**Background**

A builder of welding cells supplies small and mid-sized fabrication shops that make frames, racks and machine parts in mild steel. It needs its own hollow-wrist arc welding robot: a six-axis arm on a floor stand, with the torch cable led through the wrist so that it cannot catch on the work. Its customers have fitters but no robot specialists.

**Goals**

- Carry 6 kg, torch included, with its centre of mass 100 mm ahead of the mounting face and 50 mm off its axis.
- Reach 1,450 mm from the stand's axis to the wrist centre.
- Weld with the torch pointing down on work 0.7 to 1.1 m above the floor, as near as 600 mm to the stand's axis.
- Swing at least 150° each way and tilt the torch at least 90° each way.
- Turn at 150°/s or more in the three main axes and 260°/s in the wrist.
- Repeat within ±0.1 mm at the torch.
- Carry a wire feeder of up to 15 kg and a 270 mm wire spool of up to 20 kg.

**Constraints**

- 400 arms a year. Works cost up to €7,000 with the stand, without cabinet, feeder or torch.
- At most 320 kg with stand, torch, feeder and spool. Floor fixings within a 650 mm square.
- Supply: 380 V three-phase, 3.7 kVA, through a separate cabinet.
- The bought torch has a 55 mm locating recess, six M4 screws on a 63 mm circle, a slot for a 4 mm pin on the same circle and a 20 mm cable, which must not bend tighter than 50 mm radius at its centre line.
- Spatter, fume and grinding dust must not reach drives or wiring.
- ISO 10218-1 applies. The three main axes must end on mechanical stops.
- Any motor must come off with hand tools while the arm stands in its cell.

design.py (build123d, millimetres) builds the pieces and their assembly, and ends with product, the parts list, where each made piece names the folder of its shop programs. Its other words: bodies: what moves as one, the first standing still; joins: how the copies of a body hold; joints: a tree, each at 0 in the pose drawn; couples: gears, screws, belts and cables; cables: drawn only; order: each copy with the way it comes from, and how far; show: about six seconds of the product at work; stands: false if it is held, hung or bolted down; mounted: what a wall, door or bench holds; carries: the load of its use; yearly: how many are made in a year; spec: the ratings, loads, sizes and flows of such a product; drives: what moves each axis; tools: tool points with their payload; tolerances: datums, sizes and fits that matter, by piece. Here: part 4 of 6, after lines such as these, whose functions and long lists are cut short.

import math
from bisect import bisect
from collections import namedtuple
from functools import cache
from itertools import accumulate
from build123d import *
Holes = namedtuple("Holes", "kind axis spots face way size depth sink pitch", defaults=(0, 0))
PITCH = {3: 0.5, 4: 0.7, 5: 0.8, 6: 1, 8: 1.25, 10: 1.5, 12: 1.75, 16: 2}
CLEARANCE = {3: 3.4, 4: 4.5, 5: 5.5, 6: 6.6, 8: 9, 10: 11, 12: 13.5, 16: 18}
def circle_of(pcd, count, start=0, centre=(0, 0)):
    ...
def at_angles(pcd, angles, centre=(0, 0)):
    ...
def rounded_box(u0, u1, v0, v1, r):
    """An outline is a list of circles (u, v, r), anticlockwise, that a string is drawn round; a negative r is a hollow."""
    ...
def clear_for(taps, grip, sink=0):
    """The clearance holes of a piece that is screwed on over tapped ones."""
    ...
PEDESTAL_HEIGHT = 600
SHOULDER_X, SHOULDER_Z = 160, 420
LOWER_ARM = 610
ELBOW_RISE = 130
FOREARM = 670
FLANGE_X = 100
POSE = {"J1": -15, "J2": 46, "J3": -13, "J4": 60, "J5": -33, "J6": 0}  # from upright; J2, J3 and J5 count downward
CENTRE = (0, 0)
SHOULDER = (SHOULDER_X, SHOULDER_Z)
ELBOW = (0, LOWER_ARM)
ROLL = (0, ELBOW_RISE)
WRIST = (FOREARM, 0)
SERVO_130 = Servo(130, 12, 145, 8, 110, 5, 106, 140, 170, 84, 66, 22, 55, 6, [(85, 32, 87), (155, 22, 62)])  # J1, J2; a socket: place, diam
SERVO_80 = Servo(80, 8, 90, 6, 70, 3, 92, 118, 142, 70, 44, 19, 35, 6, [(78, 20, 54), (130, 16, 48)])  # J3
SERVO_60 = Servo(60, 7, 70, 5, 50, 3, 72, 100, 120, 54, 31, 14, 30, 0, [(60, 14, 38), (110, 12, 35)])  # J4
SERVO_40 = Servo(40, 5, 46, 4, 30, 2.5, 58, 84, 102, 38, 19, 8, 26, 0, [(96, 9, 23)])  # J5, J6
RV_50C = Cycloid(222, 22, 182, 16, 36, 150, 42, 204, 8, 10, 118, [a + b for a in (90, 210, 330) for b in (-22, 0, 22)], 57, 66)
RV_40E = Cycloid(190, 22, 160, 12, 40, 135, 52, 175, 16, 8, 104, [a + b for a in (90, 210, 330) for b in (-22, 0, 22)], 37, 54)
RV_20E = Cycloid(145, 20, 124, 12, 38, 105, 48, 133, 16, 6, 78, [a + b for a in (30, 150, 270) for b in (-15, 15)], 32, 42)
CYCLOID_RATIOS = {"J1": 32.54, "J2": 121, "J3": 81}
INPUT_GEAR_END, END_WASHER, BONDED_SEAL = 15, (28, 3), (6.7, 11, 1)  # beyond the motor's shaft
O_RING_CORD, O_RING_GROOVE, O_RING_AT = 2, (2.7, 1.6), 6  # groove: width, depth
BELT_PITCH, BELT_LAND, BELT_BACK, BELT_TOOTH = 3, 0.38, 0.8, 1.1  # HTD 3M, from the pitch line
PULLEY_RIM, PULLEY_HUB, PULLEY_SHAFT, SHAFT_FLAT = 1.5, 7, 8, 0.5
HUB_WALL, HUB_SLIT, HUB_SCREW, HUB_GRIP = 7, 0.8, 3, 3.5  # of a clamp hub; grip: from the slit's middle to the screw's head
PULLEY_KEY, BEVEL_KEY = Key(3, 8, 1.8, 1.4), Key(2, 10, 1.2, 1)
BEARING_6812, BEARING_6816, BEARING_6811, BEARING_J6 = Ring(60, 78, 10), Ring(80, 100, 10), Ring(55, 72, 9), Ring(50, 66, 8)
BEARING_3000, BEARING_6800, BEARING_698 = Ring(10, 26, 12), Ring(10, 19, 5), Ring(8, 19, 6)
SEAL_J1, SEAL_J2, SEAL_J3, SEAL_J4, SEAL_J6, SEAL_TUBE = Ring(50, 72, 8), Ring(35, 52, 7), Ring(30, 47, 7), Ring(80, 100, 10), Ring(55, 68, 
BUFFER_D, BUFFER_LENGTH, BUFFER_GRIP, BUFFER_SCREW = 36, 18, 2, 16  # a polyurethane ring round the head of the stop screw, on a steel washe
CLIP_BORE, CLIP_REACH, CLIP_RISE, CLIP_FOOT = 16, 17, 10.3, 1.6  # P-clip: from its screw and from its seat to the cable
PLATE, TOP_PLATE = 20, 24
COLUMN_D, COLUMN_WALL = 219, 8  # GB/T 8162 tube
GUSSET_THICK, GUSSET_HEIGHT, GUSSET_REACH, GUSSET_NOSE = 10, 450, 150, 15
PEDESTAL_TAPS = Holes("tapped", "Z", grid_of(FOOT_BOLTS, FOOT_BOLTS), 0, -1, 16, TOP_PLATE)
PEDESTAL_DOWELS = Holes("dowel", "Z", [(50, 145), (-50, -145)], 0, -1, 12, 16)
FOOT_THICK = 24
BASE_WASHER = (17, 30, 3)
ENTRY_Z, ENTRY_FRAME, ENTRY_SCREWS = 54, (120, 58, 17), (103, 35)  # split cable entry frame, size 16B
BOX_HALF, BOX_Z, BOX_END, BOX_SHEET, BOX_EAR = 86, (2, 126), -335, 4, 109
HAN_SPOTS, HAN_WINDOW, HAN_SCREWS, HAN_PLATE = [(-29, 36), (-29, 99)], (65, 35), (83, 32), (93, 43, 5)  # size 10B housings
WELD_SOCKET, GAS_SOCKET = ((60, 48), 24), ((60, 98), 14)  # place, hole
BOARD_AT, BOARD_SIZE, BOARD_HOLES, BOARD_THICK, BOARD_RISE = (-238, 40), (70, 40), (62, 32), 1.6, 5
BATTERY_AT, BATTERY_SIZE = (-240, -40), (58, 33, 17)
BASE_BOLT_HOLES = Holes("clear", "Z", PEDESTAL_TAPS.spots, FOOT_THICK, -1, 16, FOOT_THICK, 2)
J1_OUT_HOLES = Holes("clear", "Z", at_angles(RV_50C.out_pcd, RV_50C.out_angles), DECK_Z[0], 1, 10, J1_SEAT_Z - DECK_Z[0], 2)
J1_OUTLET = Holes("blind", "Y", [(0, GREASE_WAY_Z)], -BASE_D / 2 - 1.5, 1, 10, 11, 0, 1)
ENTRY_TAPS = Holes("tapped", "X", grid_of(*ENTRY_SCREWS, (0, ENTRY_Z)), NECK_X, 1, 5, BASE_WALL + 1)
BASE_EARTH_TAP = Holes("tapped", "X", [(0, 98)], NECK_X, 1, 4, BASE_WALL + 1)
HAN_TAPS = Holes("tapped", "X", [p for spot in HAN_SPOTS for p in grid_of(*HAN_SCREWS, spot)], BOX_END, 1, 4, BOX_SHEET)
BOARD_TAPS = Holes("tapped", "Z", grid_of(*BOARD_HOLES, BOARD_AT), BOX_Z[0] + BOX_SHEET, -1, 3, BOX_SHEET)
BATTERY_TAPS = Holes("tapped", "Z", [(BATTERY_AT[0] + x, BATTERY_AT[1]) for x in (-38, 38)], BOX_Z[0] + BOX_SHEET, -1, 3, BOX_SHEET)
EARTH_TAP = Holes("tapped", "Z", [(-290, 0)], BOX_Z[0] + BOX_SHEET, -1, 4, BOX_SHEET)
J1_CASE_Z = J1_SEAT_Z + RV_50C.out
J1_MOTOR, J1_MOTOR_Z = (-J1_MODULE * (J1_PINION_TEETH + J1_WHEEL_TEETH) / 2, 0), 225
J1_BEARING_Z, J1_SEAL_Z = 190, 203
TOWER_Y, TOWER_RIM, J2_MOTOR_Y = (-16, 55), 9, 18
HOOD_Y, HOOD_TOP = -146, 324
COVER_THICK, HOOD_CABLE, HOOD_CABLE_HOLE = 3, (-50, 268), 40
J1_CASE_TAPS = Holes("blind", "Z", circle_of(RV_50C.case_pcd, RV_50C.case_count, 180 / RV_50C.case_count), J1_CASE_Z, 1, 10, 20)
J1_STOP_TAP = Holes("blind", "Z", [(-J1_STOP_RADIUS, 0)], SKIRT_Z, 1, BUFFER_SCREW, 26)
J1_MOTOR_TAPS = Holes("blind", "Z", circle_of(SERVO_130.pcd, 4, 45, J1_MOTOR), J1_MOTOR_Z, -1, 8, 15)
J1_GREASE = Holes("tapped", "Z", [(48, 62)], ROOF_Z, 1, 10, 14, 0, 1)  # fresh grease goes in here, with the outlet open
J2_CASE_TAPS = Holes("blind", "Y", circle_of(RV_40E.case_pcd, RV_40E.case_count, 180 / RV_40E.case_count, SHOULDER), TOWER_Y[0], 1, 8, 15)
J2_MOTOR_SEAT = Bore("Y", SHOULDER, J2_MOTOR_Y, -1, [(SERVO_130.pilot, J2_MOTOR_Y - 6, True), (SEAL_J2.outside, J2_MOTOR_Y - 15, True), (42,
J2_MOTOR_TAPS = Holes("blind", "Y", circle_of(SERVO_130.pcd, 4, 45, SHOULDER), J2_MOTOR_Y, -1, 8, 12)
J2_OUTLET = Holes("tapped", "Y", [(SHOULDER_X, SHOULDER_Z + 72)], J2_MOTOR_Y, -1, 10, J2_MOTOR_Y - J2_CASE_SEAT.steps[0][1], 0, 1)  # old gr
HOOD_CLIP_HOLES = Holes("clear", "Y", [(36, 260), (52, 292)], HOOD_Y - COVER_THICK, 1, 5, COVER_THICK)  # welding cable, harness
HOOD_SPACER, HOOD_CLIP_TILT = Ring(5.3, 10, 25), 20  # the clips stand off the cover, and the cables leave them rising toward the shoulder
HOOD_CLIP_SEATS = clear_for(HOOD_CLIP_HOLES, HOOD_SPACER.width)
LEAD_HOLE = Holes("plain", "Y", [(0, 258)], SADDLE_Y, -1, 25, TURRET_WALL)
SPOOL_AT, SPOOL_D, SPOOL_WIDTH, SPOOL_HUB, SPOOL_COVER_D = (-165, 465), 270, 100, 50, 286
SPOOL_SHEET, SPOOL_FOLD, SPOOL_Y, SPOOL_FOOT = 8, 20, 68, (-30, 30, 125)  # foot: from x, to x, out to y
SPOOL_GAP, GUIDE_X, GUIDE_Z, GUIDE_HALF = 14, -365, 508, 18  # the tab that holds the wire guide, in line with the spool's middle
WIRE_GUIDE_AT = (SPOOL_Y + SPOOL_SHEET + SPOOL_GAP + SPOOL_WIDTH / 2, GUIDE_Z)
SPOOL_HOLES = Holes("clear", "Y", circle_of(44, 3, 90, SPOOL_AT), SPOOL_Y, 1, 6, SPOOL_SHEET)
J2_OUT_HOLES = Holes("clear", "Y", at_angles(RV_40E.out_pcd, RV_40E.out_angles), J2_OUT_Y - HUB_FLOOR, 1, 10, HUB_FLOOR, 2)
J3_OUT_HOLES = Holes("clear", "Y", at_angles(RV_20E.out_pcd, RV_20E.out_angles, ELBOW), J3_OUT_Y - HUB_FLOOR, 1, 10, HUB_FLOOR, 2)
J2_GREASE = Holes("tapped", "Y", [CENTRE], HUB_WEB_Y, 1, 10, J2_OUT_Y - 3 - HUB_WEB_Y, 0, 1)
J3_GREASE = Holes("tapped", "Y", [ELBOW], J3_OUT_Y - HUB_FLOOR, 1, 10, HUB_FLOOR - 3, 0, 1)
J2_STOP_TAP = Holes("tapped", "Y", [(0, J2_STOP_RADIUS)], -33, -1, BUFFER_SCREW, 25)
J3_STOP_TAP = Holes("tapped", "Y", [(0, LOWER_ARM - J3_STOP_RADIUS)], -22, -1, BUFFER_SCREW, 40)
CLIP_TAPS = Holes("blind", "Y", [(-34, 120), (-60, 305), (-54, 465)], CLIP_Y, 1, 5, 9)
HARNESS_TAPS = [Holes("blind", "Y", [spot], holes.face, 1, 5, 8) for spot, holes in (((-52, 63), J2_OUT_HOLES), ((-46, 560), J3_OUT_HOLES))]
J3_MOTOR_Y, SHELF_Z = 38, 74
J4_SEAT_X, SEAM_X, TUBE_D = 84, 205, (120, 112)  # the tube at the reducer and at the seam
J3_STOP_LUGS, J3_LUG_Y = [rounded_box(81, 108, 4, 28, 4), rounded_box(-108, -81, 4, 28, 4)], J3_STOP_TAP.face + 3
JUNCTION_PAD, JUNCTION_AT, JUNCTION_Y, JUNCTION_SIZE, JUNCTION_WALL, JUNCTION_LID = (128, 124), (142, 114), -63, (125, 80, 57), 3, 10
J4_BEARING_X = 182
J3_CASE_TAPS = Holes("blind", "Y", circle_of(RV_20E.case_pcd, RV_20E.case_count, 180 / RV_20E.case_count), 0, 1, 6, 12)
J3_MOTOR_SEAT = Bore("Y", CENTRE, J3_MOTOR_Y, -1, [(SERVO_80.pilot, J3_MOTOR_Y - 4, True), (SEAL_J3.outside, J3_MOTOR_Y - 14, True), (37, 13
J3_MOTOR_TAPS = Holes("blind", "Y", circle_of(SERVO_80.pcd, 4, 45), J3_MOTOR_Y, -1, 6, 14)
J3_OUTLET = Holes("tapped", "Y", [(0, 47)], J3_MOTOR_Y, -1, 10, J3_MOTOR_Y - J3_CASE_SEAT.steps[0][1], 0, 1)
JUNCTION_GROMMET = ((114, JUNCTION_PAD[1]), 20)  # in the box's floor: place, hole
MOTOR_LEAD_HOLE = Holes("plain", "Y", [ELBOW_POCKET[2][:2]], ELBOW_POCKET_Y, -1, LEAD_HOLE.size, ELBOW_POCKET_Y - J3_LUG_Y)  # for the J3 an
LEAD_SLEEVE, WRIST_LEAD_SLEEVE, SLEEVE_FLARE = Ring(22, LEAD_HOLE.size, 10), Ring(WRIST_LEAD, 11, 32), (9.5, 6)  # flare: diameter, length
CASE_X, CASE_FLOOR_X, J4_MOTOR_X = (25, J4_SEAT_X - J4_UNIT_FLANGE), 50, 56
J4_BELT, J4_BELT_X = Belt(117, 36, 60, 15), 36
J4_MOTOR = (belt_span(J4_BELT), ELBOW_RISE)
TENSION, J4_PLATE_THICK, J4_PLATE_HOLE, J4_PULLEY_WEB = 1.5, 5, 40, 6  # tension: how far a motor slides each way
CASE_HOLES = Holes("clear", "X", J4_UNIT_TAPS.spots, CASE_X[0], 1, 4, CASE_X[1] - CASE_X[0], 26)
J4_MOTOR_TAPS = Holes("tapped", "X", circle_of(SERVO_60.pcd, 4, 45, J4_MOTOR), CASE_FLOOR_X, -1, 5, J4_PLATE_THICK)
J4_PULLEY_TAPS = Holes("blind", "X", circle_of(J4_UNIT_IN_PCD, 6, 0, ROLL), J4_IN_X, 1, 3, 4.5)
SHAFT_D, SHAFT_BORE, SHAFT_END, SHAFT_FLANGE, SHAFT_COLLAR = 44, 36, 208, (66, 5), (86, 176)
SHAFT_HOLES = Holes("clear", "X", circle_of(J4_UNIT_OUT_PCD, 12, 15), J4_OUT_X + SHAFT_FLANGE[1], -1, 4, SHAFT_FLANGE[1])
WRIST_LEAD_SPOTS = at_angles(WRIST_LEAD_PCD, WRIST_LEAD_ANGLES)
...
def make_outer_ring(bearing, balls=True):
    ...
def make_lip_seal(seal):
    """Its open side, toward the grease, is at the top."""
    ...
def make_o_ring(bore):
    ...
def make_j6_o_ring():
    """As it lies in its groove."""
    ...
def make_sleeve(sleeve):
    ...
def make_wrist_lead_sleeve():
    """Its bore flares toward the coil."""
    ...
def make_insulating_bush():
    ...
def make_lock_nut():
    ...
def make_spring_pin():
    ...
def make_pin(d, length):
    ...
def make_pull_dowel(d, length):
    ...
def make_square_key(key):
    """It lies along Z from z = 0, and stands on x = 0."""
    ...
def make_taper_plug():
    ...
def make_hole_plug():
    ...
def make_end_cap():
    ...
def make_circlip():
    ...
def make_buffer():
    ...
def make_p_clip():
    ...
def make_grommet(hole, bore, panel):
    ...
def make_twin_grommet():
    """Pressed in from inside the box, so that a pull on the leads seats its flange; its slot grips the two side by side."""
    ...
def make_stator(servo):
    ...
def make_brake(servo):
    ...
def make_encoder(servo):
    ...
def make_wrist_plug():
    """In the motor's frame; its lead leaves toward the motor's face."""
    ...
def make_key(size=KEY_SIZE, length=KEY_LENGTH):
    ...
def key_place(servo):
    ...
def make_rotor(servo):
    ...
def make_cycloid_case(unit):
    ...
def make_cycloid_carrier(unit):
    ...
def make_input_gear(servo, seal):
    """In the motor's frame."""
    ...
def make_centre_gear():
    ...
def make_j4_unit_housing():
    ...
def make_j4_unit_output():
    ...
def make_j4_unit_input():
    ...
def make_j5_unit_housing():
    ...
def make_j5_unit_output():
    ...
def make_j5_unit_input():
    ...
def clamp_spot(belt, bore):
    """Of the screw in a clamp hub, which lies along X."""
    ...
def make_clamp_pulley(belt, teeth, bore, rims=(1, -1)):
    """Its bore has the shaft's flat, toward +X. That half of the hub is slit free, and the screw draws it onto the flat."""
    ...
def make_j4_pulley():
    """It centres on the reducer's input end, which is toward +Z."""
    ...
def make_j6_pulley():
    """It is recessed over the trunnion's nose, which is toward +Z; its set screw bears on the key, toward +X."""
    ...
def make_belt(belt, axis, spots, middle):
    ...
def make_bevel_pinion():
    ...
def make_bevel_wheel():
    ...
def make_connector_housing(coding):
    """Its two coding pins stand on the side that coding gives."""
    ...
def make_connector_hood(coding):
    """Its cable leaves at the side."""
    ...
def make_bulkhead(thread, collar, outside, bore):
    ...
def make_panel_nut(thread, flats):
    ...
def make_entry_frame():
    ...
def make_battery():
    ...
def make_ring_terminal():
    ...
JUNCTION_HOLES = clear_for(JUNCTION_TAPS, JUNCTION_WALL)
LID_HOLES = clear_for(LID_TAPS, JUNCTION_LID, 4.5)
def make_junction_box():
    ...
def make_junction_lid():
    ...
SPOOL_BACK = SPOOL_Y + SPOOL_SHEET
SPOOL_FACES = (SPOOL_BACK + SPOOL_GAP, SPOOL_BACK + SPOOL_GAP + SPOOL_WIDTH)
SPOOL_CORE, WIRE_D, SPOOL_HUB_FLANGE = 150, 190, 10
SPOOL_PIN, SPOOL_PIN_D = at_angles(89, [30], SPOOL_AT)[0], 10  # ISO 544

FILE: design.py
def make_spool_hub():
    flange = SPOOL_BACK + SPOOL_HUB_FLANGE
    with BuildPart() as hub:
        add(spun("Y", SPOOL_AT, stepped(SPOOL_BACK, (SPOOL_HUB + 14, flange), (SPOOL_HUB, flange + 2), (SPOOL_HUB + 54, SPOOL_FACES[0]), (SPOOL_HUB, SPOOL_FACES[1]), (SPOOL_HUB + 20, SPOOL_FACES[1] + 8))))
        add(rod("Y", SPOOL_PIN, SPOOL_PIN_D, SPOOL_FACES[0], SPOOL_FACES[0] + 12))
        add([rod("Y", spot, 6, SPOOL_BACK, flange) for spot in SPOOL_HOLES.spots], mode=SUBTRACT)
    return hub.part


def make_spool():
    near, far = SPOOL_FACES
    with BuildPart() as spool:
        add(spun("Y", SPOOL_AT, [(SPOOL_HUB, near), (SPOOL_D, near), (SPOOL_D, near + 4), (SPOOL_CORE, near + 4), (SPOOL_CORE, far - 4), (SPOOL_D, far - 4), (SPOOL_D, far), (SPOOL_HUB, far)], True))
        add([rod("Y", spot, 28, near, far) for spot in circle_of(104, 6, 0, SPOOL_AT)] + [rod("Y", SPOOL_PIN, SPOOL_PIN_D + 0.1, near, far)], mode=SUBTRACT)
    return spool.part


def make_wire_coil():
    near, far = SPOOL_FACES[0] + 4, SPOOL_FACES[1] - 4
    with BuildPart() as coil:
        add(spun("Y", SPOOL_AT, [(SPOOL_CORE, near), (WIRE_D, near), (WIRE_D, far), (SPOOL_CORE, far)], True))
    return coil.part


def make_spool_cover():
    back, front, d = SPOOL_BACK + SPOOL_HUB_FLANGE, SPOOL_FACES[1] + 12, SPOOL_COVER_D
    with BuildPart() as cover:
        add(spun("Y", SPOOL_AT, [(SPOOL_HUB, back), (d, back, 5), (d, front, 10), (0, front), (0, front - 2), (d - 4, front - 2, 8), (d - 4, back + 2, 3), (SPOOL_HUB, back + 2)], True))
        add(block((SPOOL_AT[0] - d, SPOOL_AT[0] - 100), (back + 30, front - 30), (GUIDE_Z + 5, GUIDE_Z + 45)), mode=SUBTRACT)  # the wire's way out
    return cover.part


# The wire feeder, on the elbow
FEEDER_Z, FEEDER_LEVER = INSULATOR_HOLES.face + INSULATOR_THICK, (FEEDER_X[0] + 12, 0)
FEEDER_WALL, FEEDER_SPIGOTS = (-26, -8), (30, 8, 6, 10)  # of the motor, a roll, the lever, and the inlet and outlet
FEEDER_INLET = (15, FEEDER_X[0] - 34)  # diameter, end


def make_feeder_body():
    (rear, front), top = FEEDER_X, ELBOW_RISE + 38
    with BuildPart() as body:
        add(prism("Y", [(rear + 30, FEEDER_Z + 22, 20), (front - 26, FEEDER_Z + 22, 20), (front - 10, ELBOW_RISE + 6, 10), (front - 30, top - 16, 16), (rear + 12, top - 12, 12)], *FEEDER_WALL))
        add(prism("Z", rounded_box(rear + 14, front - 12, FEEDER_WALL[0], 20, 5), FEEDER_Z, FEEDER_Z + FEEDER_FOOT))
        add([block((x0, x1), (FEEDER_WALL[1], 8), (ELBOW_RISE - 8, ELBOW_RISE + 8)) for x0, x1 in ((rear, rear + 10), (front - 12, front))])  # wire guides
        add(prism("Y", [(front - 28, top - 14, 9), (rear + 14, top - 12, 7)], 8, 13))  # pressure arm
        add(block((rear + 6, front - 24), (FEEDER_WALL[1], 8), (top - 14, top - 5)))
        add([rod("Y", (x, ELBOW_RISE + 15), 28, FEEDER_WALL[1], 8) for x, _ in FEEDER_ROLLS])  # pressure rolls
        add([rod("Y", (x, ELBOW_RISE + 15), 9, 8, 16) for x, _ in FEEDER_ROLLS])
        add([rod("Z", spot, 6, FEEDER_Z, FEEDER_Z + 10) for spot in FEEDER_HOLES.spots], mode=SUBTRACT)
        add(rod("Y", FEEDER_MOTOR, FEEDER_SPIGOTS[0], FEEDER_WALL[0], FEEDER_WALL[0] + 8), mode=SUBTRACT)
        add([rod("Y", spot, FEEDER_SPIGOTS[1], FEEDER_WALL[1] - 8, FEEDER_WALL[1]) for spot in FEEDER_ROLLS], mode=SUBTRACT)
        add(rod("Z", FEEDER_LEVER, FEEDER_SPIGOTS[2], top - 12, top), mode=SUBTRACT)
        add([rod("X", ROLL, FEEDER_SPIGOTS[3], x, x + 8) for x in (rear, front - 8)], mode=SUBTRACT)
    return body.part


def make_feed_roll():
    with BuildPart() as roll:
        add(spun("Z", CENTRE, [(FEEDER_SPIGOTS[1], -8), (FEEDER_SPIGOTS[1], 0), (29, 0), (29, 7), (27, 8), (29, 9), (29, 15.5), (16, 15.5), (14, 23, 2), (0, 23)]))
    return roll.part


def make_feeder_motor():
    wall = FEEDER_WALL[0]
    with BuildPart() as motor:
        add(spun("Y", FEEDER_MOTOR, [(0, wall - 70), (60, wall - 70, 4), (60, wall - 52), (82, wall - 48, 5), (82, wall - 22, 3), (64, wall - 22), (64, wall), (FEEDER_SPIGOTS[0], wall), (FEEDER_SPIGOTS[0], wall + 8)]))
    return motor.part


def make_feeder_lever():
    with BuildPart() as lever:
        add(spun("Z", FEEDER_LEVER, [(FEEDER_SPIGOTS[2], ELBOW_RISE + 26), (FEEDER_SPIGOTS[2], ELBOW_RISE + 38), (17, ELBOW_RISE + 38), (15, ELBOW_RISE + 70, 3), (0, ELBOW_RISE + 70)]))
    return lever.part


def make_feeder_inlet():
    (d, end), x = FEEDER_INLET, FEEDER_X[0]
    with BuildPart() as inlet:
        add(spun("X", ROLL, [(d - 5, end), (d, end + 10), (d, x), (FEEDER_SPIGOTS[3], x), (FEEDER_SPIGOTS[3], x + 8)]))
    return inlet.part


def make_feeder_outlet():
    x = FEEDER_X[1]
    with BuildPart() as outlet:
        add(spun("X", ROLL, stepped(x - 8, (FEEDER_SPIGOTS[3], x), (24, x + 14), (19, x + 36))))
        add(block((x + 2, x + 12), (-34, 0), (ELBOW_RISE - 14, ELBOW_RISE + 6)))  # gas valve and current lug
    return outlet.part


# The torch, on the flange
NECK_RADIUS, NECK_D, NOZZLE = 60, 16, (22, 52)
NECK_END = Pos(NECK_BEND_X, 0, -NECK_RADIUS) * Rot(0, TORCH_BEND, 0) * Pos(0, 0, NECK_RADIUS)


def make_torch_mount():
    flange, end, _ = MOUNT_X
    with BuildPart() as mount:
        add(spun("X", CENTRE, [(MOUNT_D, FLANGE_X), (MOUNT_D, flange), (SENSOR_D + 2, flange), (SENSOR_D + 2, end)]))
        add([rod("X", CENTRE, FLANGE_SPIGOT[0], FLANGE_X, FLANGE_X + FLANGE_SPIGOT[1] + 0.5), rod("X", CENTRE, FLANGE_BORE, FLANGE_X, end)], mode=SUBTRACT)
        add(drilled(TORCH_HOLES), mode=SUBTRACT)
        add(prism("X", TORCH_PIN_SLOT, FLANGE_X, FLANGE_X + TOOL_PIN / 2), mode=SUBTRACT)
    return mount.part


def make_collision_sensor():
    _, start, end = MOUNT_X
    with BuildPart() as sensor:
        add(spun("X", CENTRE, stepped(start, (SENSOR_D, start + 14), (SENSOR_D - 2, start + 16), (SENSOR_D, end - 6), (SENSOR_D - 8, end), edge=(1, 2))))
    return sensor.part


def make_torch_neck():
    with BuildPart() as neck:
        add(spun("X", CENTRE, [(32, MOUNT_X[2]), (28, MOUNT_X[2] + 16), (NECK_D, MOUNT_X[2] + 20), (NECK_D, NECK_BEND_X)]))
        with BuildSketch(Plane.YZ.offset(NECK_BEND_X)):
            Circle(NECK_D / 2)
        revolve(axis=Axis((NECK_BEND_X, 0, -NECK_RADIUS), (0, 1, 0)), revolution_arc=TORCH_BEND)
        add(NECK_END * rod("X", CENTRE, NECK_D, 0, TORCH_REACH - NOZZLE[1] - 24))
    return neck.part


def make_gas_nozzle():
    (d, length), start = NOZZLE, TORCH_REACH - NOZZLE[1] - 24
    end = start + length
    with BuildPart() as nozzle:
        add(spun("X", CENTRE, [(d, start), (d, end - 20), (d - 5, end), (d - 8, end), (d - 6, end - 25), (6, end - 25), (6, end - 4), (3, end)]))
    return nozzle.part


# ================================================================ places
BASE = Pos(0, 0, PEDESTAL_HEIGHT) * Rot(0, 0, 180)
TURRET = BASE * Rot(0, 0, POSE["J1"])
ARM = TURRET * Pos(SHOULDER_X, 0, SHOULDER_Z) * Rot(0, POSE["J2"], 0)
HEAD = ARM * Pos(0, 0, LOWER_ARM) * Rot(0, POSE["J3"], 0)
FORE = HEAD * Pos(0, 0, ELBOW_RISE) * Rot(POSE["J4"], 0, 0)
HAND = FORE * Pos(FOREARM, 0, 0) * Rot(0, POSE["J5"], 0)
TOOL = HAND * Rot(POSE["J6"], 0, 0)
MOTOR_1 = TURRET * stand("Z", J1_MOTOR, J1_MOTOR_Z, -1, 180)
MOTOR_2 = TURRET * stand("Y", SHOULDER, J2_MOTOR_Y, -1, 180)
MOTOR_3 = HEAD * stand("Y", CENTRE, J3_MOTOR_Y, -1, 0)
MOTOR_4 = HEAD * stand("X", J4_MOTOR, J4_MOTOR_X, -1, 90)
MOTOR_5 = FORE * stand("Y", J5_MOTOR, WRIST_MOTOR_Y, 1, 180)
MOTOR_6 = FORE * stand("Y", J6_MOTOR, -WRIST_MOTOR_Y, -1)
UNIT_1 = TURRET * stand("Z", CENTRE, J1_CASE_Z, -1)
OUTPUT_1 = BASE * stand("Z", CENTRE, J1_CASE_Z, -1, 180)
UNIT_2 = TURRET * stand("Y", SHOULDER, TOWER_Y[0], -1)
OUTPUT_2 = ARM * stand("Y", CENTRE, TOWER_Y[0], -1)
UNIT_3 = HEAD * stand("Y", CENTRE, 0, -1)

OUTPUT_3 = ARM * stand("Y", ELBOW, 0, -1)
UNIT_4 = HEAD * stand("X", ROLL, CASE_X[1])
UNIT_5 = FORE * stand("Y", WRIST, J5_SEAT_Y)
INPUT_6 = HAND * Rot(0, 360 / BEVEL_TEETH[0], 0)  # its set screw looks down the belt's pocket
LAY = HAND * Pos(0, *LAYSHAFT)
PLATE_5, PLATE_6 = FORE * stand("Y", J5_MOTOR, WRIST_MOTOR_Y + WRIST_PLATE_THICK, -1), FORE * stand("Y", J6_MOTOR, -WRIST_MOTOR_Y, -1)
PULLEY_Z = {"J4": J4_MOTOR_X - J4_BELT_X, "J5": WRIST_BELT_Y - WRIST_MOTOR_Y, "input": WRIST_BELT_Y - J5_SEAT_Y}
PANEL = lambda spot, h=BOX_END, way=-1: BASE * stand("X", spot, h, way)
FRAMES = {
    "base": BASE, "turret": TURRET, "lower arm": ARM, "elbow": HEAD, "forearm": FORE, "wrist": HAND, "flange": TOOL,
    "J1 wheel": TURRET, "J1 rotor": MOTOR_1, "J2 rotor": MOTOR_2, "J3 rotor": MOTOR_3, "J4 input": HEAD, "J4 rotor": MOTOR_4,
    "J5 input": UNIT_5, "J5 rotor": MOTOR_5, "J6 layshaft": LAY, "J6 input": INPUT_6, "J6 rotor": MOTOR_6,
}

# ================================================================ screws: body, standard, length, and the holes that their heads sit in
# Every screw in a shaft, pulley, gear or reducer goes in with thread lock; those of the reducers and the stops are class 12.9.
CAP, BUTTON, HEX, SET = "ISO4762", "ISO7380", "ISO4017", "ISO4026"


def case_holes(taps, unit):
    return clear_for(taps, unit.thick)


def end_hole(face):
    return Holes("clear", "Z", [CENTRE], face, -1, 6, 0)


def set_hole(axis, spot, size, seat, length):
    """The screw comes from the minus side, and its tip is at the seat's radius."""
    return Holes("clear", axis, [spot], -seat - length, 1, size, 0)


def clamp_hole(belt, bore, place):
    y, z = clamp_spot(belt, bore)
    return Holes("clear", "X", [(y, place + z)], HUB_GRIP, -1, HUB_SCREW, 0)


WRIST_MOTOR_HOLES = [
    Holes("clear", "Y", [(x + u, z + v) for u, v in WRIST_MOTOR_SPOTS], side * (WRIST_MOTOR_Y - SERVO_40.plate), side, 4, SERVO_40.plate) for side, (x, z) in ((1, J5_MOTOR), (-1, J6_MOTOR))
]
SCREWS = {
    "Base bolt": ("base", HEX, 45, clear_for(PEDESTAL_TAPS, FOOT_THICK - BASE_BOLT_HOLES.sink + BASE_WASHER[2])),
    "J1 output screw": ("base", CAP, 35, J1_OUT_HOLES),
    "Box screw": ("base", CAP, 12, BOX_HOLES),
    "Entry frame screw": ("base", CAP, 25, clear_for(ENTRY_TAPS, ENTRY_FRAME[2])),
    "Tray screw": ("base", BUTTON, 8, *TRAY_HOLES),
    "Connector screw": ("base", CAP, 10, clear_for(HAN_TAPS, HAN_PLATE[2])),
    "Board screw": ("base", BUTTON, 10, clear_for(BOARD_TAPS, BOARD_RISE + BOARD_THICK)),
    "Battery screw": ("base", BUTTON, 6, clear_for(BATTERY_TAPS, 3)),
    "Earth screw": ("base", CAP, 6, clear_for(EARTH_TAP, 0.8), clear_for(BASE_EARTH_TAP, 0.8)),
    "J1 case screw": ("turret", CAP, 40, case_holes(J1_CASE_TAPS, RV_50C)),
    "J1 motor screw": ("turret", CAP, 25, clear_for(J1_MOTOR_TAPS, SERVO_130.plate)),
    "J1 buffer screw": ("turret", CAP, 25, clear_for(J1_STOP_TAP, BUFFER_GRIP)),
    "J2 case screw": ("turret", CAP, 35, case_holes(J2_CASE_TAPS, RV_40E)),
    "J2 motor screw": ("turret", CAP, 20, clear_for(J2_MOTOR_TAPS, SERVO_130.plate)),
    "Hood screw": ("turret", BUTTON, 10, HOOD_HOLES),
    "Hood clip screw": ("turret", BUTTON, 40, clear_for(HOOD_CLIP_SEATS, CLIP_FOOT)),
    "Spool bracket screw": ("turret", CAP, 16, SPOOL_FOOT_HOLES),
    "Spool hub screw": ("turret", CAP, 16, SPOOL_HOLES),
    "J1 pinion screw, thread lock": ("J1 rotor", CAP, 20, end_hole(PINION_Z[1] + END_WASHER[1])),
    "J2 draw bolt": ("J2 rotor", CAP, 30, end_hole(SERVO_130.shaft_length + INPUT_GEAR_END + BONDED_SEAL[2])),
    "J3 draw bolt": ("J3 rotor", CAP, 30, end_hole(SERVO_80.shaft_length + INPUT_GEAR_END + BONDED_SEAL[2])),
    "J2 output screw": ("lower arm", CAP, 30, J2_OUT_HOLES),
    "J3 output screw": ("lower arm", CAP, 30, J3_OUT_HOLES),
    "Arm buffer screw": ("lower arm", CAP, 25, clear_for(J2_STOP_TAP, BUFFER_GRIP), clear_for(J3_STOP_TAP, BUFFER_GRIP)),
    "Arm clip screw": ("lower arm", BUTTON, 8, *[clear_for(taps, CLIP_FOOT) for taps in (CLIP_TAPS, *HARNESS_TAPS)]),
    "J3 case screw": ("elbow", CAP, 30, case_holes(J3_CASE_TAPS, RV_20E)),
    "J3 motor screw": ("elbow", CAP, 20, clear_for(J3_MOTOR_TAPS, SERVO_80.plate)),
    "J4 case screw": ("elbow", CAP, 40, CASE_HOLES),
    "J4 motor screw": ("elbow", CAP, 20, clear_for(J4_MOTOR_TAPS, J4_MOTOR_X + SERVO_60.plate - CASE_FLOOR_X)),
    "Case cover screw": ("elbow", BUTTON, 8, CASE_COVER_HOLES, BELT_LID_HOLES),
    "Liner screw": ("elbow", BUTTON, 8, LINER_HOLES),
    "Junction box screw": ("elbow", CAP, 10, JUNCTION_HOLES),
    "Junction lid screw": ("elbow", CAP, 16, LID_HOLES),
    "Feeder bracket screw, thread lock": ("elbow", CAP, 16, SHELF_HOLES),
    "Feeder screw, thread lock": ("elbow", CAP, 20, INSULATOR_HOLES._replace(face=SHELF_Z - BUSH_FLANGE[1])),
    "J4 pulley screw": ("J4 input", CAP, 10, clear_for(J4_PULLEY_TAPS, J4_PULLEY_WEB)),
    "J4 motor clamp screw": ("J4 rotor", CAP, 10, clamp_hole(J4_BELT, SERVO_60.shaft, PULLEY_Z["J4"])),
    "J4 output screw": ("forearm", CAP, 10, SHAFT_HOLES),
    "Neck screw": ("forearm", CAP, 20, NECK_HOLES),
    "Duct screw": ("forearm", BUTTON, 20, DUCT_HOLES),
    "J5 case screw": ("forearm", CAP, 12, J5_UNIT_HOLES),
    "Wrist motor screw": ("forearm", CAP, 10, *WRIST_MOTOR_HOLES),
    "Motor plate screw": ("forearm", CAP, 12, *[clear_for(taps, WRIST_PLATE_THICK) for taps in PLATE_TAPS]),
    "Fork cover screw": ("forearm", BUTTON, 8, *COVER_HOLES),
    "J5 motor clamp screw": ("J5 rotor", CAP, 10, clamp_hole(J5_BELT, PULLEY_SHAFT, PULLEY_Z["J5"])),
    "J5 input clamp screw": ("J5 input", CAP, 10, clamp_hole(J5_BELT, PULLEY_SHAFT, PULLEY_Z["input"])),
    "J6 motor clamp screw": ("J6 rotor", CAP, 10, clamp_hole(J6_BELT, PULLEY_SHAFT, PULLEY_Z["J5"])),
    "J6 input set screw": ("J6 input", SET, 10, set_hole("X", (INPUT_SCREW_Y, 0), 3, PULLEY_SHAFT / 2 - PULLEY_KEY.seat + PULLEY_KEY.size, 10)),
    "Bevel wheel set screw": ("J6 layshaft", SET, 4, set_hole("Y", (BEVEL_SCREW_X, 0), 4, BEARING_698.bore / 2 - SHAFT_FLAT, 4)),
    "Lay sleeve set screw": ("wrist", SET, 10, LOCK_TAP._replace(face=LOCK_GROOVE[0] / 2 - ECCENTRIC + 10)),
    "J5 output screw": ("wrist", CAP, 12, J5_OUT_HOLES),
    "Trunnion screw": ("wrist", CAP, 20, TRUNNION_HOLES),
    "J6 housing screw": ("wrist", CAP, 25, HOUSING_HOLES),
    "J6 wheel screw": ("flange", CAP, 16, WHEEL_HOLES),
    "Torch screw": ("flange", CAP, 16, TORCH_HOLES),
}


def screws(name):
    body, standard, length, *patterns = SCREWS[name]
    screw = make_screw(standard, patterns[0].size, length)
    return [FRAMES[body] * stand(holes.axis, spot, holes.face + holes.way * holes.sink, -holes.way) * screw for holes in patterns for spot in holes.spots]


def seated(frame, holes, piece, turn=0):
    """A copy of the piece on each hole, standing out of the face."""
    return [frame * stand(holes.axis, spot, holes.face + holes.way * holes.sink, -holes.way, turn) * piece for spot in holes.spots]


if __name__ == "__main__":
    gusset, dowel, fork_cover, motor_plate, p_clip, buffer, plug, key = make_gusset(), make_pin(12, 30), make_fork_cover(), make_motor_plate(), make_p_clip(), make_buffer(), make_taper_plug(), make_key()
    stator_130, brake_130, encoder_130, rotor_130 = make_stator(SERVO_130), make_brake(SERVO_130), make_encoder(SERVO_130), make_rotor(SERVO_130)
    stator_40, brake_40, encoder_40, rotor_40 = make_stator(SERVO_40), make_brake(SERVO_40), make_encoder(SERVO_40), make_rotor(SERVO_40)
    shim, spacer, hole_plug, feed_roll = make_ring(*SHIM), make_ring(3.2, 6, BOARD_RISE), make_hole_plug(), make_feed_roll()
    bulkhead, panel_nut = make_bulkhead(GAS_SOCKET[1], 22, 30, 6), make_panel_nut(GAS_SOCKET[1], 19)
    terminal, bonded_seal, lead_sleeve, lock_nut = make_ring_terminal(), make_ring(*BONDED_SEAL), make_sleeve(LEAD_SLEEVE), make_lock_nut()
    wrist_sleeve, wrist_plug, bush, lead_drum = make_wrist_lead_sleeve(), make_wrist_plug(), make_insulating_bush(), make_lead_drum()
    tray_z, cord = BOX_Z[0] + BOX_SHEET, O_RING_CORD
    torch = TOOL * Rot(TORCH_TURN, 0, 0)
    assembly = Compound(children=[
        # pedestal and base
        Location() * make_floor_plate(),  # Floor plate-1
        Pos(0, 0, PLATE) * make_column(),  # Column-1
        *[Rot(0, 0, 45 + 90 * k) * Pos(COLUMN_D / 2, GUSSET_THICK / 2, PLATE) * Rot(90, 0, 0) * gusset for k in range(4)],  # Gusset
        BASE * make_top_plate(),  # Top plate-1
        *[BASE * Pos(*spot, -15) * dowel for spot in PEDESTAL_DOWELS.spots],  # Base dowel
        BASE * make_base(),  # Base-1
        *seated(BASE, BASE_BOLT_HOLES, make_ring(*BASE_WASHER)),  # Base washer
        *screws("Base bolt"),  # Base bolt
        BASE * make_guard_tube(),  # Guard tube-1
        BASE * make_lower_bell_mouth(),  # Lower bell mouth-1
        *seated(BASE, J1_OUTLET._replace(sink=0.5), plug),  # Outlet plug
        # connector box
        BASE * make_entry_frame(),  # Cable entry frame-1
        *screws("Entry frame screw"),  # Entry frame screw
        BASE * make_box_hood(),  # Box hood-1
        BASE * make_box_tray(),  # Box tray-1
        *screws("Box screw"),  # Box screw
        *screws("Tray screw"),  # Tray screw
        PANEL(HAN_SPOTS[0]) * make_connector_housing(1),  # Harness connector-1
        PANEL(HAN_SPOTS[0]) * make_connector_hood(1),  # Connector hood-1
        PANEL(HAN_SPOTS[1]) * make_connector_housing(-1),  # Encoder connector-1
        PANEL(HAN_SPOTS[1]) * make_connector_hood(-1),  # Encoder connector hood-1
        *screws("Connector screw"),  # Connector screw
        PANEL(WELD_SOCKET[0]) * make_bulkhead(WELD_SOCKET[1], 36, 22, 13),  # Welding socket-1
        PANEL(WELD_SOCKET[0], BOX_END + BOX_SHEET, 1) * make_panel_nut(WELD_SOCKET[1], 30),  # Welding socket nut-1
        PANEL(GAS_SOCKET[0]) * bulkhead,  # Gas fitting-1
        PANEL(GAS_SOCKET[0], BOX_END + BOX_SHEET, 1) * panel_nut,  # Gas fitting nut-1
        *seated(BASE, BOARD_TAPS, spacer),  # Board spacer
        BASE * Pos(*BOARD_AT, tray_z + BOARD_RISE) * make_battery_board(),  # Battery board-1
        *screws("Board screw"),  # Board screw
        BASE * Pos(*BATTERY_AT, tray_z) * make_battery(),  # Encoder battery-1
        *screws("Battery screw"),  # Battery screw
        *seated(BASE, EARTH_TAP, terminal, 90),  # Earth terminal
        *seated(BASE, BASE_EARTH_TAP, terminal),  # Earth terminal
        *screws("Earth screw"),  # Earth screw
        # J1
        OUTPUT_1 * make_cycloid_carrier(RV_50C),  # J1 reducer carrier-1
        UNIT_1 * make_cycloid_case(RV_50C),  # J1 reducer case-1
        TURRET * make_centre_gear(),  # J1 reducer centre gear-1
        UNIT_1 * Pos(0, 0, -O_RING_AT) * make_o_ring(RV_50C.pilot - 2 * cord),  # J1 O-ring-1
        OUTPUT_1 * Pos(0, 0, RV_50C.out - cord / 2) * make_o_ring(RV_50C.face_ring),  # J1 face O-ring-1
        *screws("J1 output screw"),  # J1 output screw
        *screws("J1 case screw"),  # J1 case screw
        TURRET * make_turret(),  # Turret-1
        TURRET * Pos(0, 0, J1_BEARING_Z) * make_inner_ring(BEARING_6812),  # J1 bearing inner ring-1
        TURRET * Pos(0, 0, J1_BEARING_Z) * make_outer_ring(BEARING_6812),  # J1 bearing outer ring-1
        TURRET * stand("Z", CENTRE, J1_SEAL_Z + SEAL_J1.width, -1) * make_lip_seal(SEAL_J1),  # J1 seal-1
        TURRET * make_upper_bell_mouth(),  # Upper bell mouth-1
        TURRET * Pos(*J1_GREASE.spots[0], J1_GREASE.face + J1_GREASE.depth) * plug,  # Grease plug-1
        *seated(TURRET, J1_STOP_TAP, buffer),  # Stop buffer
        *screws("J1 buffer screw"),  # J1 buffer screw
        MOTOR_1 * Pos(0, 0, SERVO_130.pilot_length + O_RING_GROOVE[1] - cord / 2) * make_o_ring(SERVO_130.pilot - 2 * cord),  # J1 motor O-ring-1
        MOTOR_1 * stator_130,  # J1 motor stator-1
        MOTOR_1 * brake_130,  # J1 motor brake-1
        MOTOR_1 * encoder_130,  # J1 motor encoder-1
        MOTOR_1 * rotor_130,  # J1 motor rotor-1
        MOTOR_1 * key_place(SERVO_130) * key,  # Motor key-1
        MOTOR_1 * make_j1_pinion(),  # J1 pinion-1
        MOTOR_1 * Pos(0, 0, PINION_Z[1]) * make_ring(CLEARANCE[6], *END_WASHER),  # J1 pinion washer-1
        *screws("J1 pinion screw, thread lock"),  # J1 pinion screw, thread lock
        *screws("J1 motor screw"),  # J1 motor screw
        # turret cover and wire spool
        TURRET * make_hood_cover(),  # Hood cover-1
        *screws("Hood screw"),  # Hood screw
        TURRET * stand("Y", HOOD_CABLE, HOOD_Y - COVER_THICK, -1) * make_grommet(HOOD_CABLE_HOLE, 32, COVER_THICK),  # Hood grommet-1
        *seated(TURRET, HOOD_CLIP_HOLES, make_ring(*HOOD_SPACER)),  # Hood clip spacer
        *seated(TURRET, HOOD_CLIP_SEATS, p_clip, 90 + HOOD_CLIP_TILT),  # Hood clip
        *screws("Hood clip screw"),  # Hood clip screw
        *[TURRET * stand("Y", spot, HOOD_Y) * lock_nut for spot in HOOD_CLIP_HOLES.spots],  # Hood clip nut
        TURRET * stand("Y", LEAD_HOLE.spots[0], LEAD_HOLE.face, -1) * lead_sleeve,  # Lead sleeve-1
        TURRET * make_spool_bracket(),  # Spool bracket-1
        *screws("Spool bracket screw"),  # Spool bracket screw
        TURRET * make_spool_hub(),  # Spool hub-1
        TURRET * make_spool(),  # Wire spool-1
        TURRET * make_wire_coil(),  # Welding wire-1
        TURRET * make_spool_cover(),  # Spool cover-1
        *screws("Spool hub screw"),  # Spool hub screw
        TURRET * stand("X", WIRE_GUIDE_AT, GUIDE_X, -1) * bulkhead,  # Wire guide-1
        TURRET * stand("X", WIRE_GUIDE_AT, GUIDE_X + SPOOL_SHEET) * panel_nut,  # Wire guide nut-1
        # J2
        UNIT_2 * make_cycloid_case(RV_40E),  # J2 reducer case-1
        OUTPUT_2 * make_cycloid_carrier(RV_40E),  # J2 reducer carrier-1
        MOTOR_2 * make_input_gear(SERVO_130, SEAL_J2),  # J2 reducer input gear-1
        UNIT_2 * Pos(0, 0, -O_RING_AT) * make_o_ring(RV_40E.pilot - 2 * cord),  # J2 O-ring-1
        OUTPUT_2 * Pos(0, 0, RV_40E.out - cord / 2) * make_o_ring(RV_40E.face_ring),  # J2 face O-ring-1
        *screws("J2 case screw"),  # J2 case screw
        TURRET * stand("Y", SHOULDER, J2_MOTOR_SEAT.steps[1][1] + SEAL_J2.width, -1) * make_lip_seal(SEAL_J2),  # J2 seal-1
        MOTOR_2 * stator_130,  # J2 motor stator-1
        MOTOR_2 * brake_130,  # J2 motor brake-1
        MOTOR_2 * encoder_130,  # J2 motor encoder-1
        MOTOR_2 * rotor_130,  # J2 motor rotor-1
        MOTOR_2 * key_place(SERVO_130) * key,  # Motor key-2
        MOTOR_2 * Pos(0, 0, SERVO_130.shaft_length + INPUT_GEAR_END) * bonded_seal,  # Bonded seal-1
        *screws("J2 draw bolt"),  # J2 draw bolt
        *screws("J2 motor screw"),  # J2 motor screw
        *seated(TURRET, J2_OUTLET, plug),  # Outlet plug
        ARM * make_lower_arm(),  # Lower arm-1
        *screws("J2 output screw"),  # J2 output screw
        *seated(ARM, J2_GREASE, plug),  # Grease plug
        *seated(ARM, J3_GREASE, plug),  # Grease plug
        *seated(ARM, J2_STOP_TAP, buffer),  # Stop buffer
        *seated(ARM, J3_STOP_TAP, buffer),  # Stop buffer
        *screws("Arm buffer screw"),  # Arm buffer screw
        *seated(ARM, CLIP_TAPS, p_clip),  # Arm clip
        *[clip for taps in HARNESS_TAPS for clip in seated(ARM, taps, p_clip, 180)],  # Arm clip
        *screws("Arm clip screw"),  # Arm clip screw
        # J3
        OUTPUT_3 * make_cycloid_carrier(RV_20E),  # J3 reducer carrier-1
        UNIT_3 * make_cycloid_case(RV_20E),  # J3 reducer case-1
        MOTOR_3 * make_input_gear(SERVO_80, SEAL_J3),  # J3 reducer input gear-1
        UNIT_3 * Pos(0, 0, -O_RING_AT) * make_o_ring(RV_20E.pilot - 2 * cord),  # J3 O-ring-1
        OUTPUT_3 * Pos(0, 0, RV_20E.out - cord / 2) * make_o_ring(RV_20E.face_ring),  # J3 face O-ring-1
        *screws("J3 output screw"),  # J3 output screw
        *screws("J3 case screw"),  # J3 case screw
        HEAD * make_elbow_housing(),  # Elbow housing-1
        HEAD * stand("Y", CENTRE, J3_MOTOR_SEAT.steps[1][1] + SEAL_J3.width, -1) * make_lip_seal(SEAL_J3),  # J3 seal-1
        MOTOR_3 * make_stator(SERVO_80),  # J3 motor stator-1
        MOTOR_3 * make_brake(SERVO_80),  # J3 motor brake-1
        MOTOR_3 * make_encoder(SERVO_80),  # J3 motor encoder-1
        MOTOR_3 * make_rotor(SERVO_80),  # J3 motor rotor-1
        MOTOR_3 * key_place(SERVO_80) * key,  # Motor key-3
        MOTOR_3 * Pos(0, 0, SERVO_80.shaft_length + INPUT_GEAR_END) * bonded_seal,  # Bonded seal-2
        *screws("J3 draw bolt"),  # J3 draw bolt
        *screws("J3 motor screw"),  # J3 motor screw
        *seated(HEAD, J3_OUTLET, plug),  # Outlet plug
        HEAD * stand("Y", MOTOR_LEAD_HOLE.spots[0], MOTOR_LEAD_HOLE.face - 1, -1) * lead_sleeve,  # Lead sleeve-2
        HEAD * stand("Y", MOTOR_LEAD_HOLE.spots[0], J3_LUG_Y - 1) * lead_sleeve,  # Lead sleeve-3
        HEAD * make_junction_box(),  # Junction box-1
        HEAD * stand("Y", JUNCTION_GROMMET[0], JUNCTION_Y) * make_twin_grommet(),  # Junction grommet-1
        *screws("Junction box screw"),  # Junction box screw
        HEAD * make_junction_lid(),  # Junction lid-1
        *screws("Junction lid screw"),  # Junction lid screw
        # J4
        UNIT_4 * make_j4_unit_housing(),  # J4 reducer housing-1
        FORE * stand("X", CENTRE, CASE_X[1]) * make_j4_unit_output(),  # J4 reducer output-1
        UNIT_4 * make_j4_unit_input(),  # J4 reducer input shaft-1
        HEAD * make_belt_case(),  # Belt case-1
        *screws("J4 case screw"),  # J4 case screw
        HEAD * stand("X", ROLL, J4_BELT_X) * make_j4_pulley(),  # J4 reducer pulley-1
        *screws("J4 pulley screw"),  # J4 pulley screw
        MOTOR_4 * make_stator(SERVO_60),  # J4 motor stator-1
        MOTOR_4 * make_brake(SERVO_60),  # J4 motor brake-1
        MOTOR_4 * make_encoder(SERVO_60),  # J4 motor encoder-1
        MOTOR_4 * make_rotor(SERVO_60),  # J4 motor rotor-1
        MOTOR_4 * Pos(0, 0, PULLEY_Z["J4"]) * make_clamp_pulley(J4_BELT, J4_BELT.small, SERVO_60.shaft),  # J4 motor pulley-1
        *screws("J4 motor clamp screw"),  # J4 motor clamp screw
        HEAD * make_j4_nut_plate(),  # J4 nut plate-1
        *screws("J4 motor screw"),  # J4 motor screw
        HEAD * make_belt(J4_BELT, "X", (J4_MOTOR, ROLL), J4_BELT_X),  # J4 belt-1
        HEAD * make_case_cover(),  # Case cover-1
        HEAD * make_belt_lid(),  # Belt lid-1
        *screws("Case cover screw"),  # Case cover screw
        HEAD * make_cable_liner(),  # Cable liner-1
        *screws("Liner screw"),  # Liner screw
        FORE * make_j4_shaft(),  # J4 shaft-1
        *[FORE * Rot(turn, 0, 0) * lead_drum for turn in (0, 180)],  # Lead drum
        *screws("J4 output screw"),  # J4 output screw
        *[FORE * stand("X", spot, SHAFT_END, -1) * wrist_sleeve for spot in WRIST_LEAD_SPOTS],  # Wrist lead sleeve
        FORE * stand("X", CENTRE, J4_BEARING_X) * make_inner_ring(BEARING_6816),  # J4 bearing inner ring-1
        HEAD * stand("X", ROLL, J4_BEARING_X) * make_outer_ring(BEARING_6816),  # J4 bearing outer ring-1
        HEAD * stand("X", ROLL, SEAM_X, -1) * make_lip_seal(SEAL_J4),  # J4 seal-1
        FORE * make_forearm(),  # Forearm-1
        *screws("Neck screw"),  # Neck screw

        *seated(FORE, PLUG_HOLES, hole_plug),  # Hole plug
        FORE * make_cable_duct(),  # Cable duct-1
        FORE * stand("X", CENTRE, DUCT_RING_X) * make_o_ring(SHAFT_BORE - 2 * cord),  # Duct O-ring-1
        FORE * make_duct_seal(),  # Duct seal-1
        *screws("Duct screw"),  # Duct screw
        # wire feeder
        HEAD * make_feeder_bracket(),  # Feeder bracket-1
        *screws("Feeder bracket screw, thread lock"),  # Feeder bracket screw, thread lock
        HEAD * make_feeder_insulator(),  # Feeder insulator-1
        *seated(HEAD, FEEDER_HOLES, bush),  # Insulating bush
        HEAD * make_feeder_body(),  # Feeder body-1
        *[HEAD * stand("Y", (x, z), FEEDER_WALL[1]) * feed_roll for x, z in FEEDER_ROLLS],  # Feed roll
        HEAD * make_feeder_motor(),  # Feeder motor-1
        HEAD * make_feeder_lever(),  # Feeder lever-1
        HEAD * make_feeder_inlet(),  # Feeder inlet-1
        HEAD * make_feeder_outlet(),  # Feeder outlet-1
        *screws("Feeder screw, thread lock"),  # Feeder screw, thread lock
        # J5
        UNIT_5 * make_j5_unit_housing(),  # J5 reducer housing-1
        HAND * stand("Y", CENTRE, J5_SEAT_Y) * make_j5_unit_output(),  # J5 reducer output-1
        UNIT_5 * make_j5_unit_input(),  # J5 reducer input shaft-1
        *screws("J5 case screw"),  # J5 case screw
        UNIT_5 * Pos(0, 0, PULLEY_Z["input"]) * make_clamp_pulley(J5_BELT, J5_BELT.large, PULLEY_SHAFT, [-1]),  # J5 reducer pulley-1
        *screws("J5 input clamp screw"),  # J5 input clamp screw
        MOTOR_5 * stator_40,  # J5 motor stator-1
        MOTOR_5 * brake_40,  # J5 motor brake-1
        MOTOR_5 * encoder_40,  # J5 motor encoder-1
        MOTOR_5 * rotor_40,  # J5 motor rotor-1
        MOTOR_5 * Pos(0, 0, PULLEY_Z["J5"]) * make_clamp_pulley(J5_BELT, J5_BELT.small, PULLEY_SHAFT),  # J5 motor pulley-1
        *screws("J5 motor clamp screw"),  # J5 motor clamp screw
        *[place * motor_plate for place in (PLATE_5, PLATE_6)],  # Motor plate
        *screws("Wrist motor screw"),  # Wrist motor screw
        *screws("Motor plate screw"),  # Motor plate screw
        *[place * wrist_plug for place in (MOTOR_5, MOTOR_6)],  # Wrist motor plug
        FORE * make_belt(J5_BELT, "Y", (J5_MOTOR, WRIST), WRIST_BELT_Y),  # J5 belt-1
        *[FORE * Pos(0, y, 0) * fork_cover for y in (0, -2 * FORK_HALF - COVER_THICK)],  # Fork cover
        *screws("Fork cover screw"),  # Fork cover screw
        HAND * make_wrist_body(),  # Wrist body-1
        *screws("J5 output screw"),  # J5 output screw
        HAND * stand("Y", J5_DOWEL.spots[0], J5_EAR_Y[0] + 1) * make_pull_dowel(J5_DOWEL.size + 0.01, J5_PIN),  # J5 dowel-1
        HAND * make_trunnion(),  # Trunnion-1
        *screws("Trunnion screw"),  # Trunnion screw
        HAND * stand("Y", CENTRE, -GAP_HALF, -1) * make_inner_ring(BEARING_6811),  # J5 bearing inner ring-1
        FORE * stand("Y", WRIST, -GAP_HALF, -1) * make_outer_ring(BEARING_6811),  # J5 bearing outer ring-1
        # J6
        MOTOR_6 * stator_40,  # J6 motor stator-1
        MOTOR_6 * brake_40,  # J6 motor brake-1
        MOTOR_6 * encoder_40,  # J6 motor encoder-1
        MOTOR_6 * rotor_40,  # J6 motor rotor-1
        MOTOR_6 * Pos(0, 0, PULLEY_Z["J5"]) * make_clamp_pulley(J6_BELT, J6_BELT.small, PULLEY_SHAFT),  # J6 motor pulley-1
        *screws("J6 motor clamp screw"),  # J6 motor clamp screw
        FORE * make_belt(J6_BELT, "Y", (J6_MOTOR, WRIST), -WRIST_BELT_Y),  # J6 belt-1
        INPUT_6 * stand("Y", CENTRE, -WRIST_BELT_Y, 1, 180) * make_j6_pulley(),  # J6 input pulley-1
        *screws("J6 input set screw"),  # J6 input set screw
        INPUT_6 * make_j6_input_shaft(),  # J6 input shaft-1
        INPUT_6 * stand("Y", (PULLEY_KEY.seat - PULLEY_SHAFT / 2, 0), INPUT_END + 0.2, 1, 180) * make_square_key(PULLEY_KEY),  # Pulley key-1
        INPUT_6 * stand("Y", CENTRE, INPUT_BEARING_Y[0]) * make_inner_ring(BEARING_3000, balls=False),  # Input bearing inner ring-1
        HAND * stand("Y", CENTRE, INPUT_BEARING_Y[0]) * make_outer_ring(BEARING_3000, balls=False),  # Input bearing outer ring-1
        *[HAND * stand("Y", CENTRE, y) * shim for y in (INPUT_BEARING_Y[1], CIRCLIP_Y)],  # Bevel shim
        HAND * stand("Y", CENTRE, CIRCLIP_Y, -1) * make_circlip(),  # Input circlip-1
        INPUT_6 * stand("Y", CENTRE, LAYSHAFT[0], -1, 180) * make_bevel_pinion(),  # Bevel pinion-1
        INPUT_6 * stand("X", (INPUT_PIN_Y, 0), -BEVEL_PIN[1] / 2) * make_spring_pin(),  # Bevel pinion pin-1
        LAY * stand("X", CENTRE, 0) * make_bevel_wheel(),  # Bevel wheel-1
        *screws("Bevel wheel set screw"),  # Bevel wheel set screw
        LAY * Rot(180, 0, 0) * make_lay_pinion(),  # Lay pinion-1
        LAY * stand("Z", (BEVEL_KEY_X, 0), BEVEL_KEY.seat - BEARING_698.bore / 2, -1) * make_key(BEVEL_KEY.size, BEVEL_KEY.length),  # Bevel key-1
        LAY * stand("X", CENTRE, LAY_BEARINGS_X[0]) * make_inner_ring(BEARING_698, balls=False),  # Rear lay bearing inner ring-1
        LAY * stand("X", CENTRE, LAY_BEARINGS_X[0]) * make_outer_ring(BEARING_698, balls=False),  # Rear lay bearing outer ring-1
        LAY * stand("X", CENTRE, LAY_BEARINGS_X[1]) * make_inner_ring(BEARING_6800, balls=False),  # Front lay bearing inner ring-1
        LAY * stand("X", CENTRE, LAY_BEARINGS_X[1]) * make_outer_ring(BEARING_6800, balls=False),  # Front lay bearing outer ring-1
        HAND * Pos(0, *LAY_BORE.at) * make_lay_sleeve(),  # Lay sleeve-1
        *screws("Lay sleeve set screw"),  # Lay sleeve set screw
        *seated(HAND, J6_GREASE, plug),  # Grease plug
        *seated(HAND, J6_OUTLET._replace(sink=0.5), plug),  # Outlet plug
        HAND * stand("Y", CENTRE, J6_EAR_Y[1], -1) * make_end_cap(),  # Wrist end cap-1
        HAND * stand("X", CENTRE, J6_CHAMBER.steps[2][1]) * make_lip_seal(SEAL_TUBE),  # J6 rear seal-1
        TOOL * make_j6_wheel(),  # J6 wheel-1
        *screws("J6 wheel screw"),  # J6 wheel screw
        TOOL * stand("X", CENTRE, J6_BEARING_X) * make_inner_ring(BEARING_J6, balls=False),  # J6 bearing inner ring-1
        HAND * stand("X", CENTRE, J6_BEARING_X) * make_outer_ring(BEARING_J6, balls=False),  # J6 bearing outer ring-1
        HAND * make_j6_spigot_ring(),  # J6 spigot ring-1
        HAND * make_j6_o_ring(),  # J6 O-ring-1
        HAND * make_j6_housing(),  # J6 housing-1
        *screws("J6 housing screw"),  # J6 housing screw
        HAND * stand("X", CENTRE, J6_HOUSING_END, -1) * make_lip_seal(SEAL_J6),  # J6 front seal-1
        TOOL * make_tool_flange(),  # Tool flange-1
        TOOL * stand("X", TOOL_DOWEL.spots[0], FLANGE_X + 5, -1) * make_pin(TOOL_DOWEL.size, TOOL_PIN),  # Tool pin-1
        TOOL * stand("X", CENTRE, RING_X[0]) * make_sleeve(TORCH_SLEEVE),  # Torch cable sleeve-1
        # torch
        TOOL * make_torch_mount(),  # Torch mount-1
        *screws("Torch screw"),  # Torch screw
        torch * make_collision_sensor(),  # Collision sensor-1
        torch * make_torch_neck(),  # Torch neck-1
        torch * NECK_END * make_gas_nozzle(),  # Gas nozzle-1
    ])


# ================================================================ the product
def spot_in(body, place):
    return [round(v, 3) for v in (FRAMES[body] * Pos(*place)).position]


def way_in(body, way):
    return [round(v, 6) for v in (FRAMES[body] * Pos(*way)).position - FRAMES[body].position]


def copies(*names):
    """The copies of each piece: one, or as many as follow a *, or all its screws. A name with a number stands for itself."""
    out = []
    for name in names:
        piece, _, count = name.partition(" *")
        count = sum(len(holes.spots) for holes in SCREWS[piece][3:]) if piece in SCREWS else int(count or 1)
        out += [name] if name[0] == "@" or name.rpartition("-")[2].isdigit() else [f"{piece}-{k + 1}" for k in range(count)]
    return out


def made(folder, material, finish):
    return {"folder": folder, "material": material, "finish": finish}


def bought(name, material, finish, grams, *threads, **more):
    return {"bought": name, "material": material, "finish": finish, "grams": grams, **({"threads": sum(threads, [])} if threads else {}), **more}


def threads(d, spots, start, end, axis="Z", pitch=None, male=False):
    return [{"male": male, "d": d, "pitch": pitch or PITCH[d], "from": list(point(axis, spot, start)), "to": list(point(axis, spot, end))} for spot in spots]


def motor(joint, servo, rating, brake, grams):
    name = f"AC servo motor, {servo.flange} flange, 220 V {rating}, 3000 rpm, 5000 at most, oil seal, 23 bit absolute encoder, 24 V brake that holds {brake} N m"
    end = [threads(6, [CENTRE], servo.shaft_length, servo.shaft_length - 20)] if servo.key else []
    return {
        f"{joint} motor stator": bought(name, "aluminium", BLACK, round(0.6 * grams)),
        f"{joint} motor brake": bought(name, "steel", BLACK, round(0.17 * grams)),
        f"{joint} motor encoder": bought(name, "aluminium", BLACK, round(0.04 * grams)),
        f"{joint} motor rotor": bought(name, "alloy steel", STEEL, round(0.19 * grams), *end),
    }


def o_ring(bore):
    return {"bought": f"ORING {bore}x{O_RING_CORD}"}


def sleeve(ring, grams):
    return bought(f"rubber sleeve grommet for a {ring.outside} mm hole, bore {ring.bore}, {ring.width} long", "rubber", RUBBER, grams)


def cycloid(joint, unit, size, rated, case, carrier, gear, gear_grams):
    name = f"cycloidal reducer {size}, {CYCLOID_RATIOS[joint]} to 1, {rated} N m, with its main bearings and {gear}"
    return {
        f"{joint} reducer case": bought(name, "alloy steel", BLACK, case),
        f"{joint} reducer carrier": bought(name, "alloy steel", STEEL, carrier, threads(10, at_angles(unit.out_pcd, unit.out_angles), unit.out, unit.out - 20)),
        f"{joint} reducer {gear}": bought(name, "hardened alloy steel", STEEL, gear_grams),
        f"{joint} O-ring": o_ring(unit.pilot - 2 * O_RING_CORD),
        f"{joint} face O-ring": o_ring(unit.face_ring),
    }


def bearing(piece, ring, kind, grams):
    name = kind.format(f"{ring.bore} x {ring.outside} x {ring.width}")
    return {f"{piece} inner ring": bought(name, "bearing steel", STEEL, round(0.45 * grams)), f"{piece} outer ring": bought(name, "bearing steel", STEEL, round(0.55 * grams))}


def seal(ring, grams):
    return bought(f"rotary shaft seal {ring.bore} x {ring.outside} x {ring.width}, type A, nbr", "rubber", RUBBER, grams)


def pulley(belt, teeth, bore, grams, hub="", *taps):
    return bought(f"timing pulley HTD 3M, {teeth} teeth, {belt.width} mm belt, bore {bore}{hub}, {'one flange' if teeth == belt.large else 'two flanges'}", "aluminium 6061", "aluminium", grams, *taps)


def clamp_pulley(belt, teeth, bore, grams):
    spot = clamp_spot(belt, bore)
    return pulley(belt, teeth, bore, grams, " with a flat, clamp hub", threads(HUB_SCREW, [spot], -HUB_SLIT / 2, -math.sqrt((bore / 2 + HUB_WALL) ** 2 - spot[0] ** 2), "X"))


def parallel_key(form, key, grams):
    return bought(f"parallel key DIN6885 {form} {key.size} x {key.size} x {key.length}, steel C45", "steel C45", STEEL, grams)


def toothed_belt(belt, grams):
    return bought(f"timing belt HTD 3M, 3 mm pitch, {belt.width} wide, endless, {belt.teeth * BELT_PITCH} long, {belt.teeth} teeth", "rubber", RUBBER, grams, flexible=True)


def bulkhead_pair(piece, name, thread, grams, material="brass", finish="brass"):
    return {
        piece: bought(name, material, finish, grams, threads(thread, [CENTRE], 0, -16, pitch=1.5, male=True)),
        f"{piece} nut": bought(f"panel nut M{thread}x1.5", "brass", "brass", thread // 2, threads(thread, [CENTRE], 0, 6, pitch=1.5)),
    }


RED, BLACK, WHITE, NAVY, STEEL, RUBBER = "#c8202a paint", "#17171a paint", "#f0f0ec paint", "#141c28 paint", "bright steel", "black rubber"
IRON, CAST_AL, S235, GEAR_STEEL = "ductile iron", "aluminium A356", "mild steel S235", "alloy steel 42CrMo4"
J4_UNIT, J5_UNIT = "strain wave reducer, hollow unit 25, 50 to 1, 39 N m, bore 29", "strain wave reducer, flat unit 20 with input shaft, 50 to 1, 17 N m"
HAN_POWER, HAN_SIGNAL = [f"heavy-duty connector size 10B, {insert}, coded, with side-entry hood" for insert in ("42 pins and earth, 250 V 10 A", "50 sockets and screen, 50 V 4 A")]
SPOOL = "wire spool holder with drag brake, cover and 270 mm spool"  # the spool of wire is bought apart
FEEDER, TORCH = "robot wire feeder, 24 V 80 W motor with encoder and gas valve", "through-arm MIG torch 350 A, air cooled, 22 degree neck, with collision sensor and insulated mount"
P_CLIP = bought("long-tailed cable clamp, rubber-lined steel, for a 16 mm cable and an M5 screw", "zinc steel", "zinc steel", 8.5)
GREASE_PLUG = bought("taper screw plug DIN906 M10x1, steel, hexagon socket 5", S235, "zinc steel", 4, threads(10, [CENTRE], 0, -8, pitch=1, male=True))
BEVEL = "straight bevel gear of a lapped pair, module {}, {} teeth, case hardened"
PIECES = {
    "Floor plate": made("floor_plate", S235, NAVY),
    "Column": made("column", S235, NAVY),
    "Gusset": made("gusset", S235, NAVY),
    "Top plate": made("top_plate", S235, NAVY),
    "Base": made("base", IRON, BLACK),
    "Guard tube": made("guard_tube", "steel C45", STEEL),
    "Lower bell mouth": made("lower_bell_mouth", "acetal (POM)", "white plastic"),
    "Upper bell mouth": made("upper_bell_mouth", "acetal (POM)", "white plastic"),
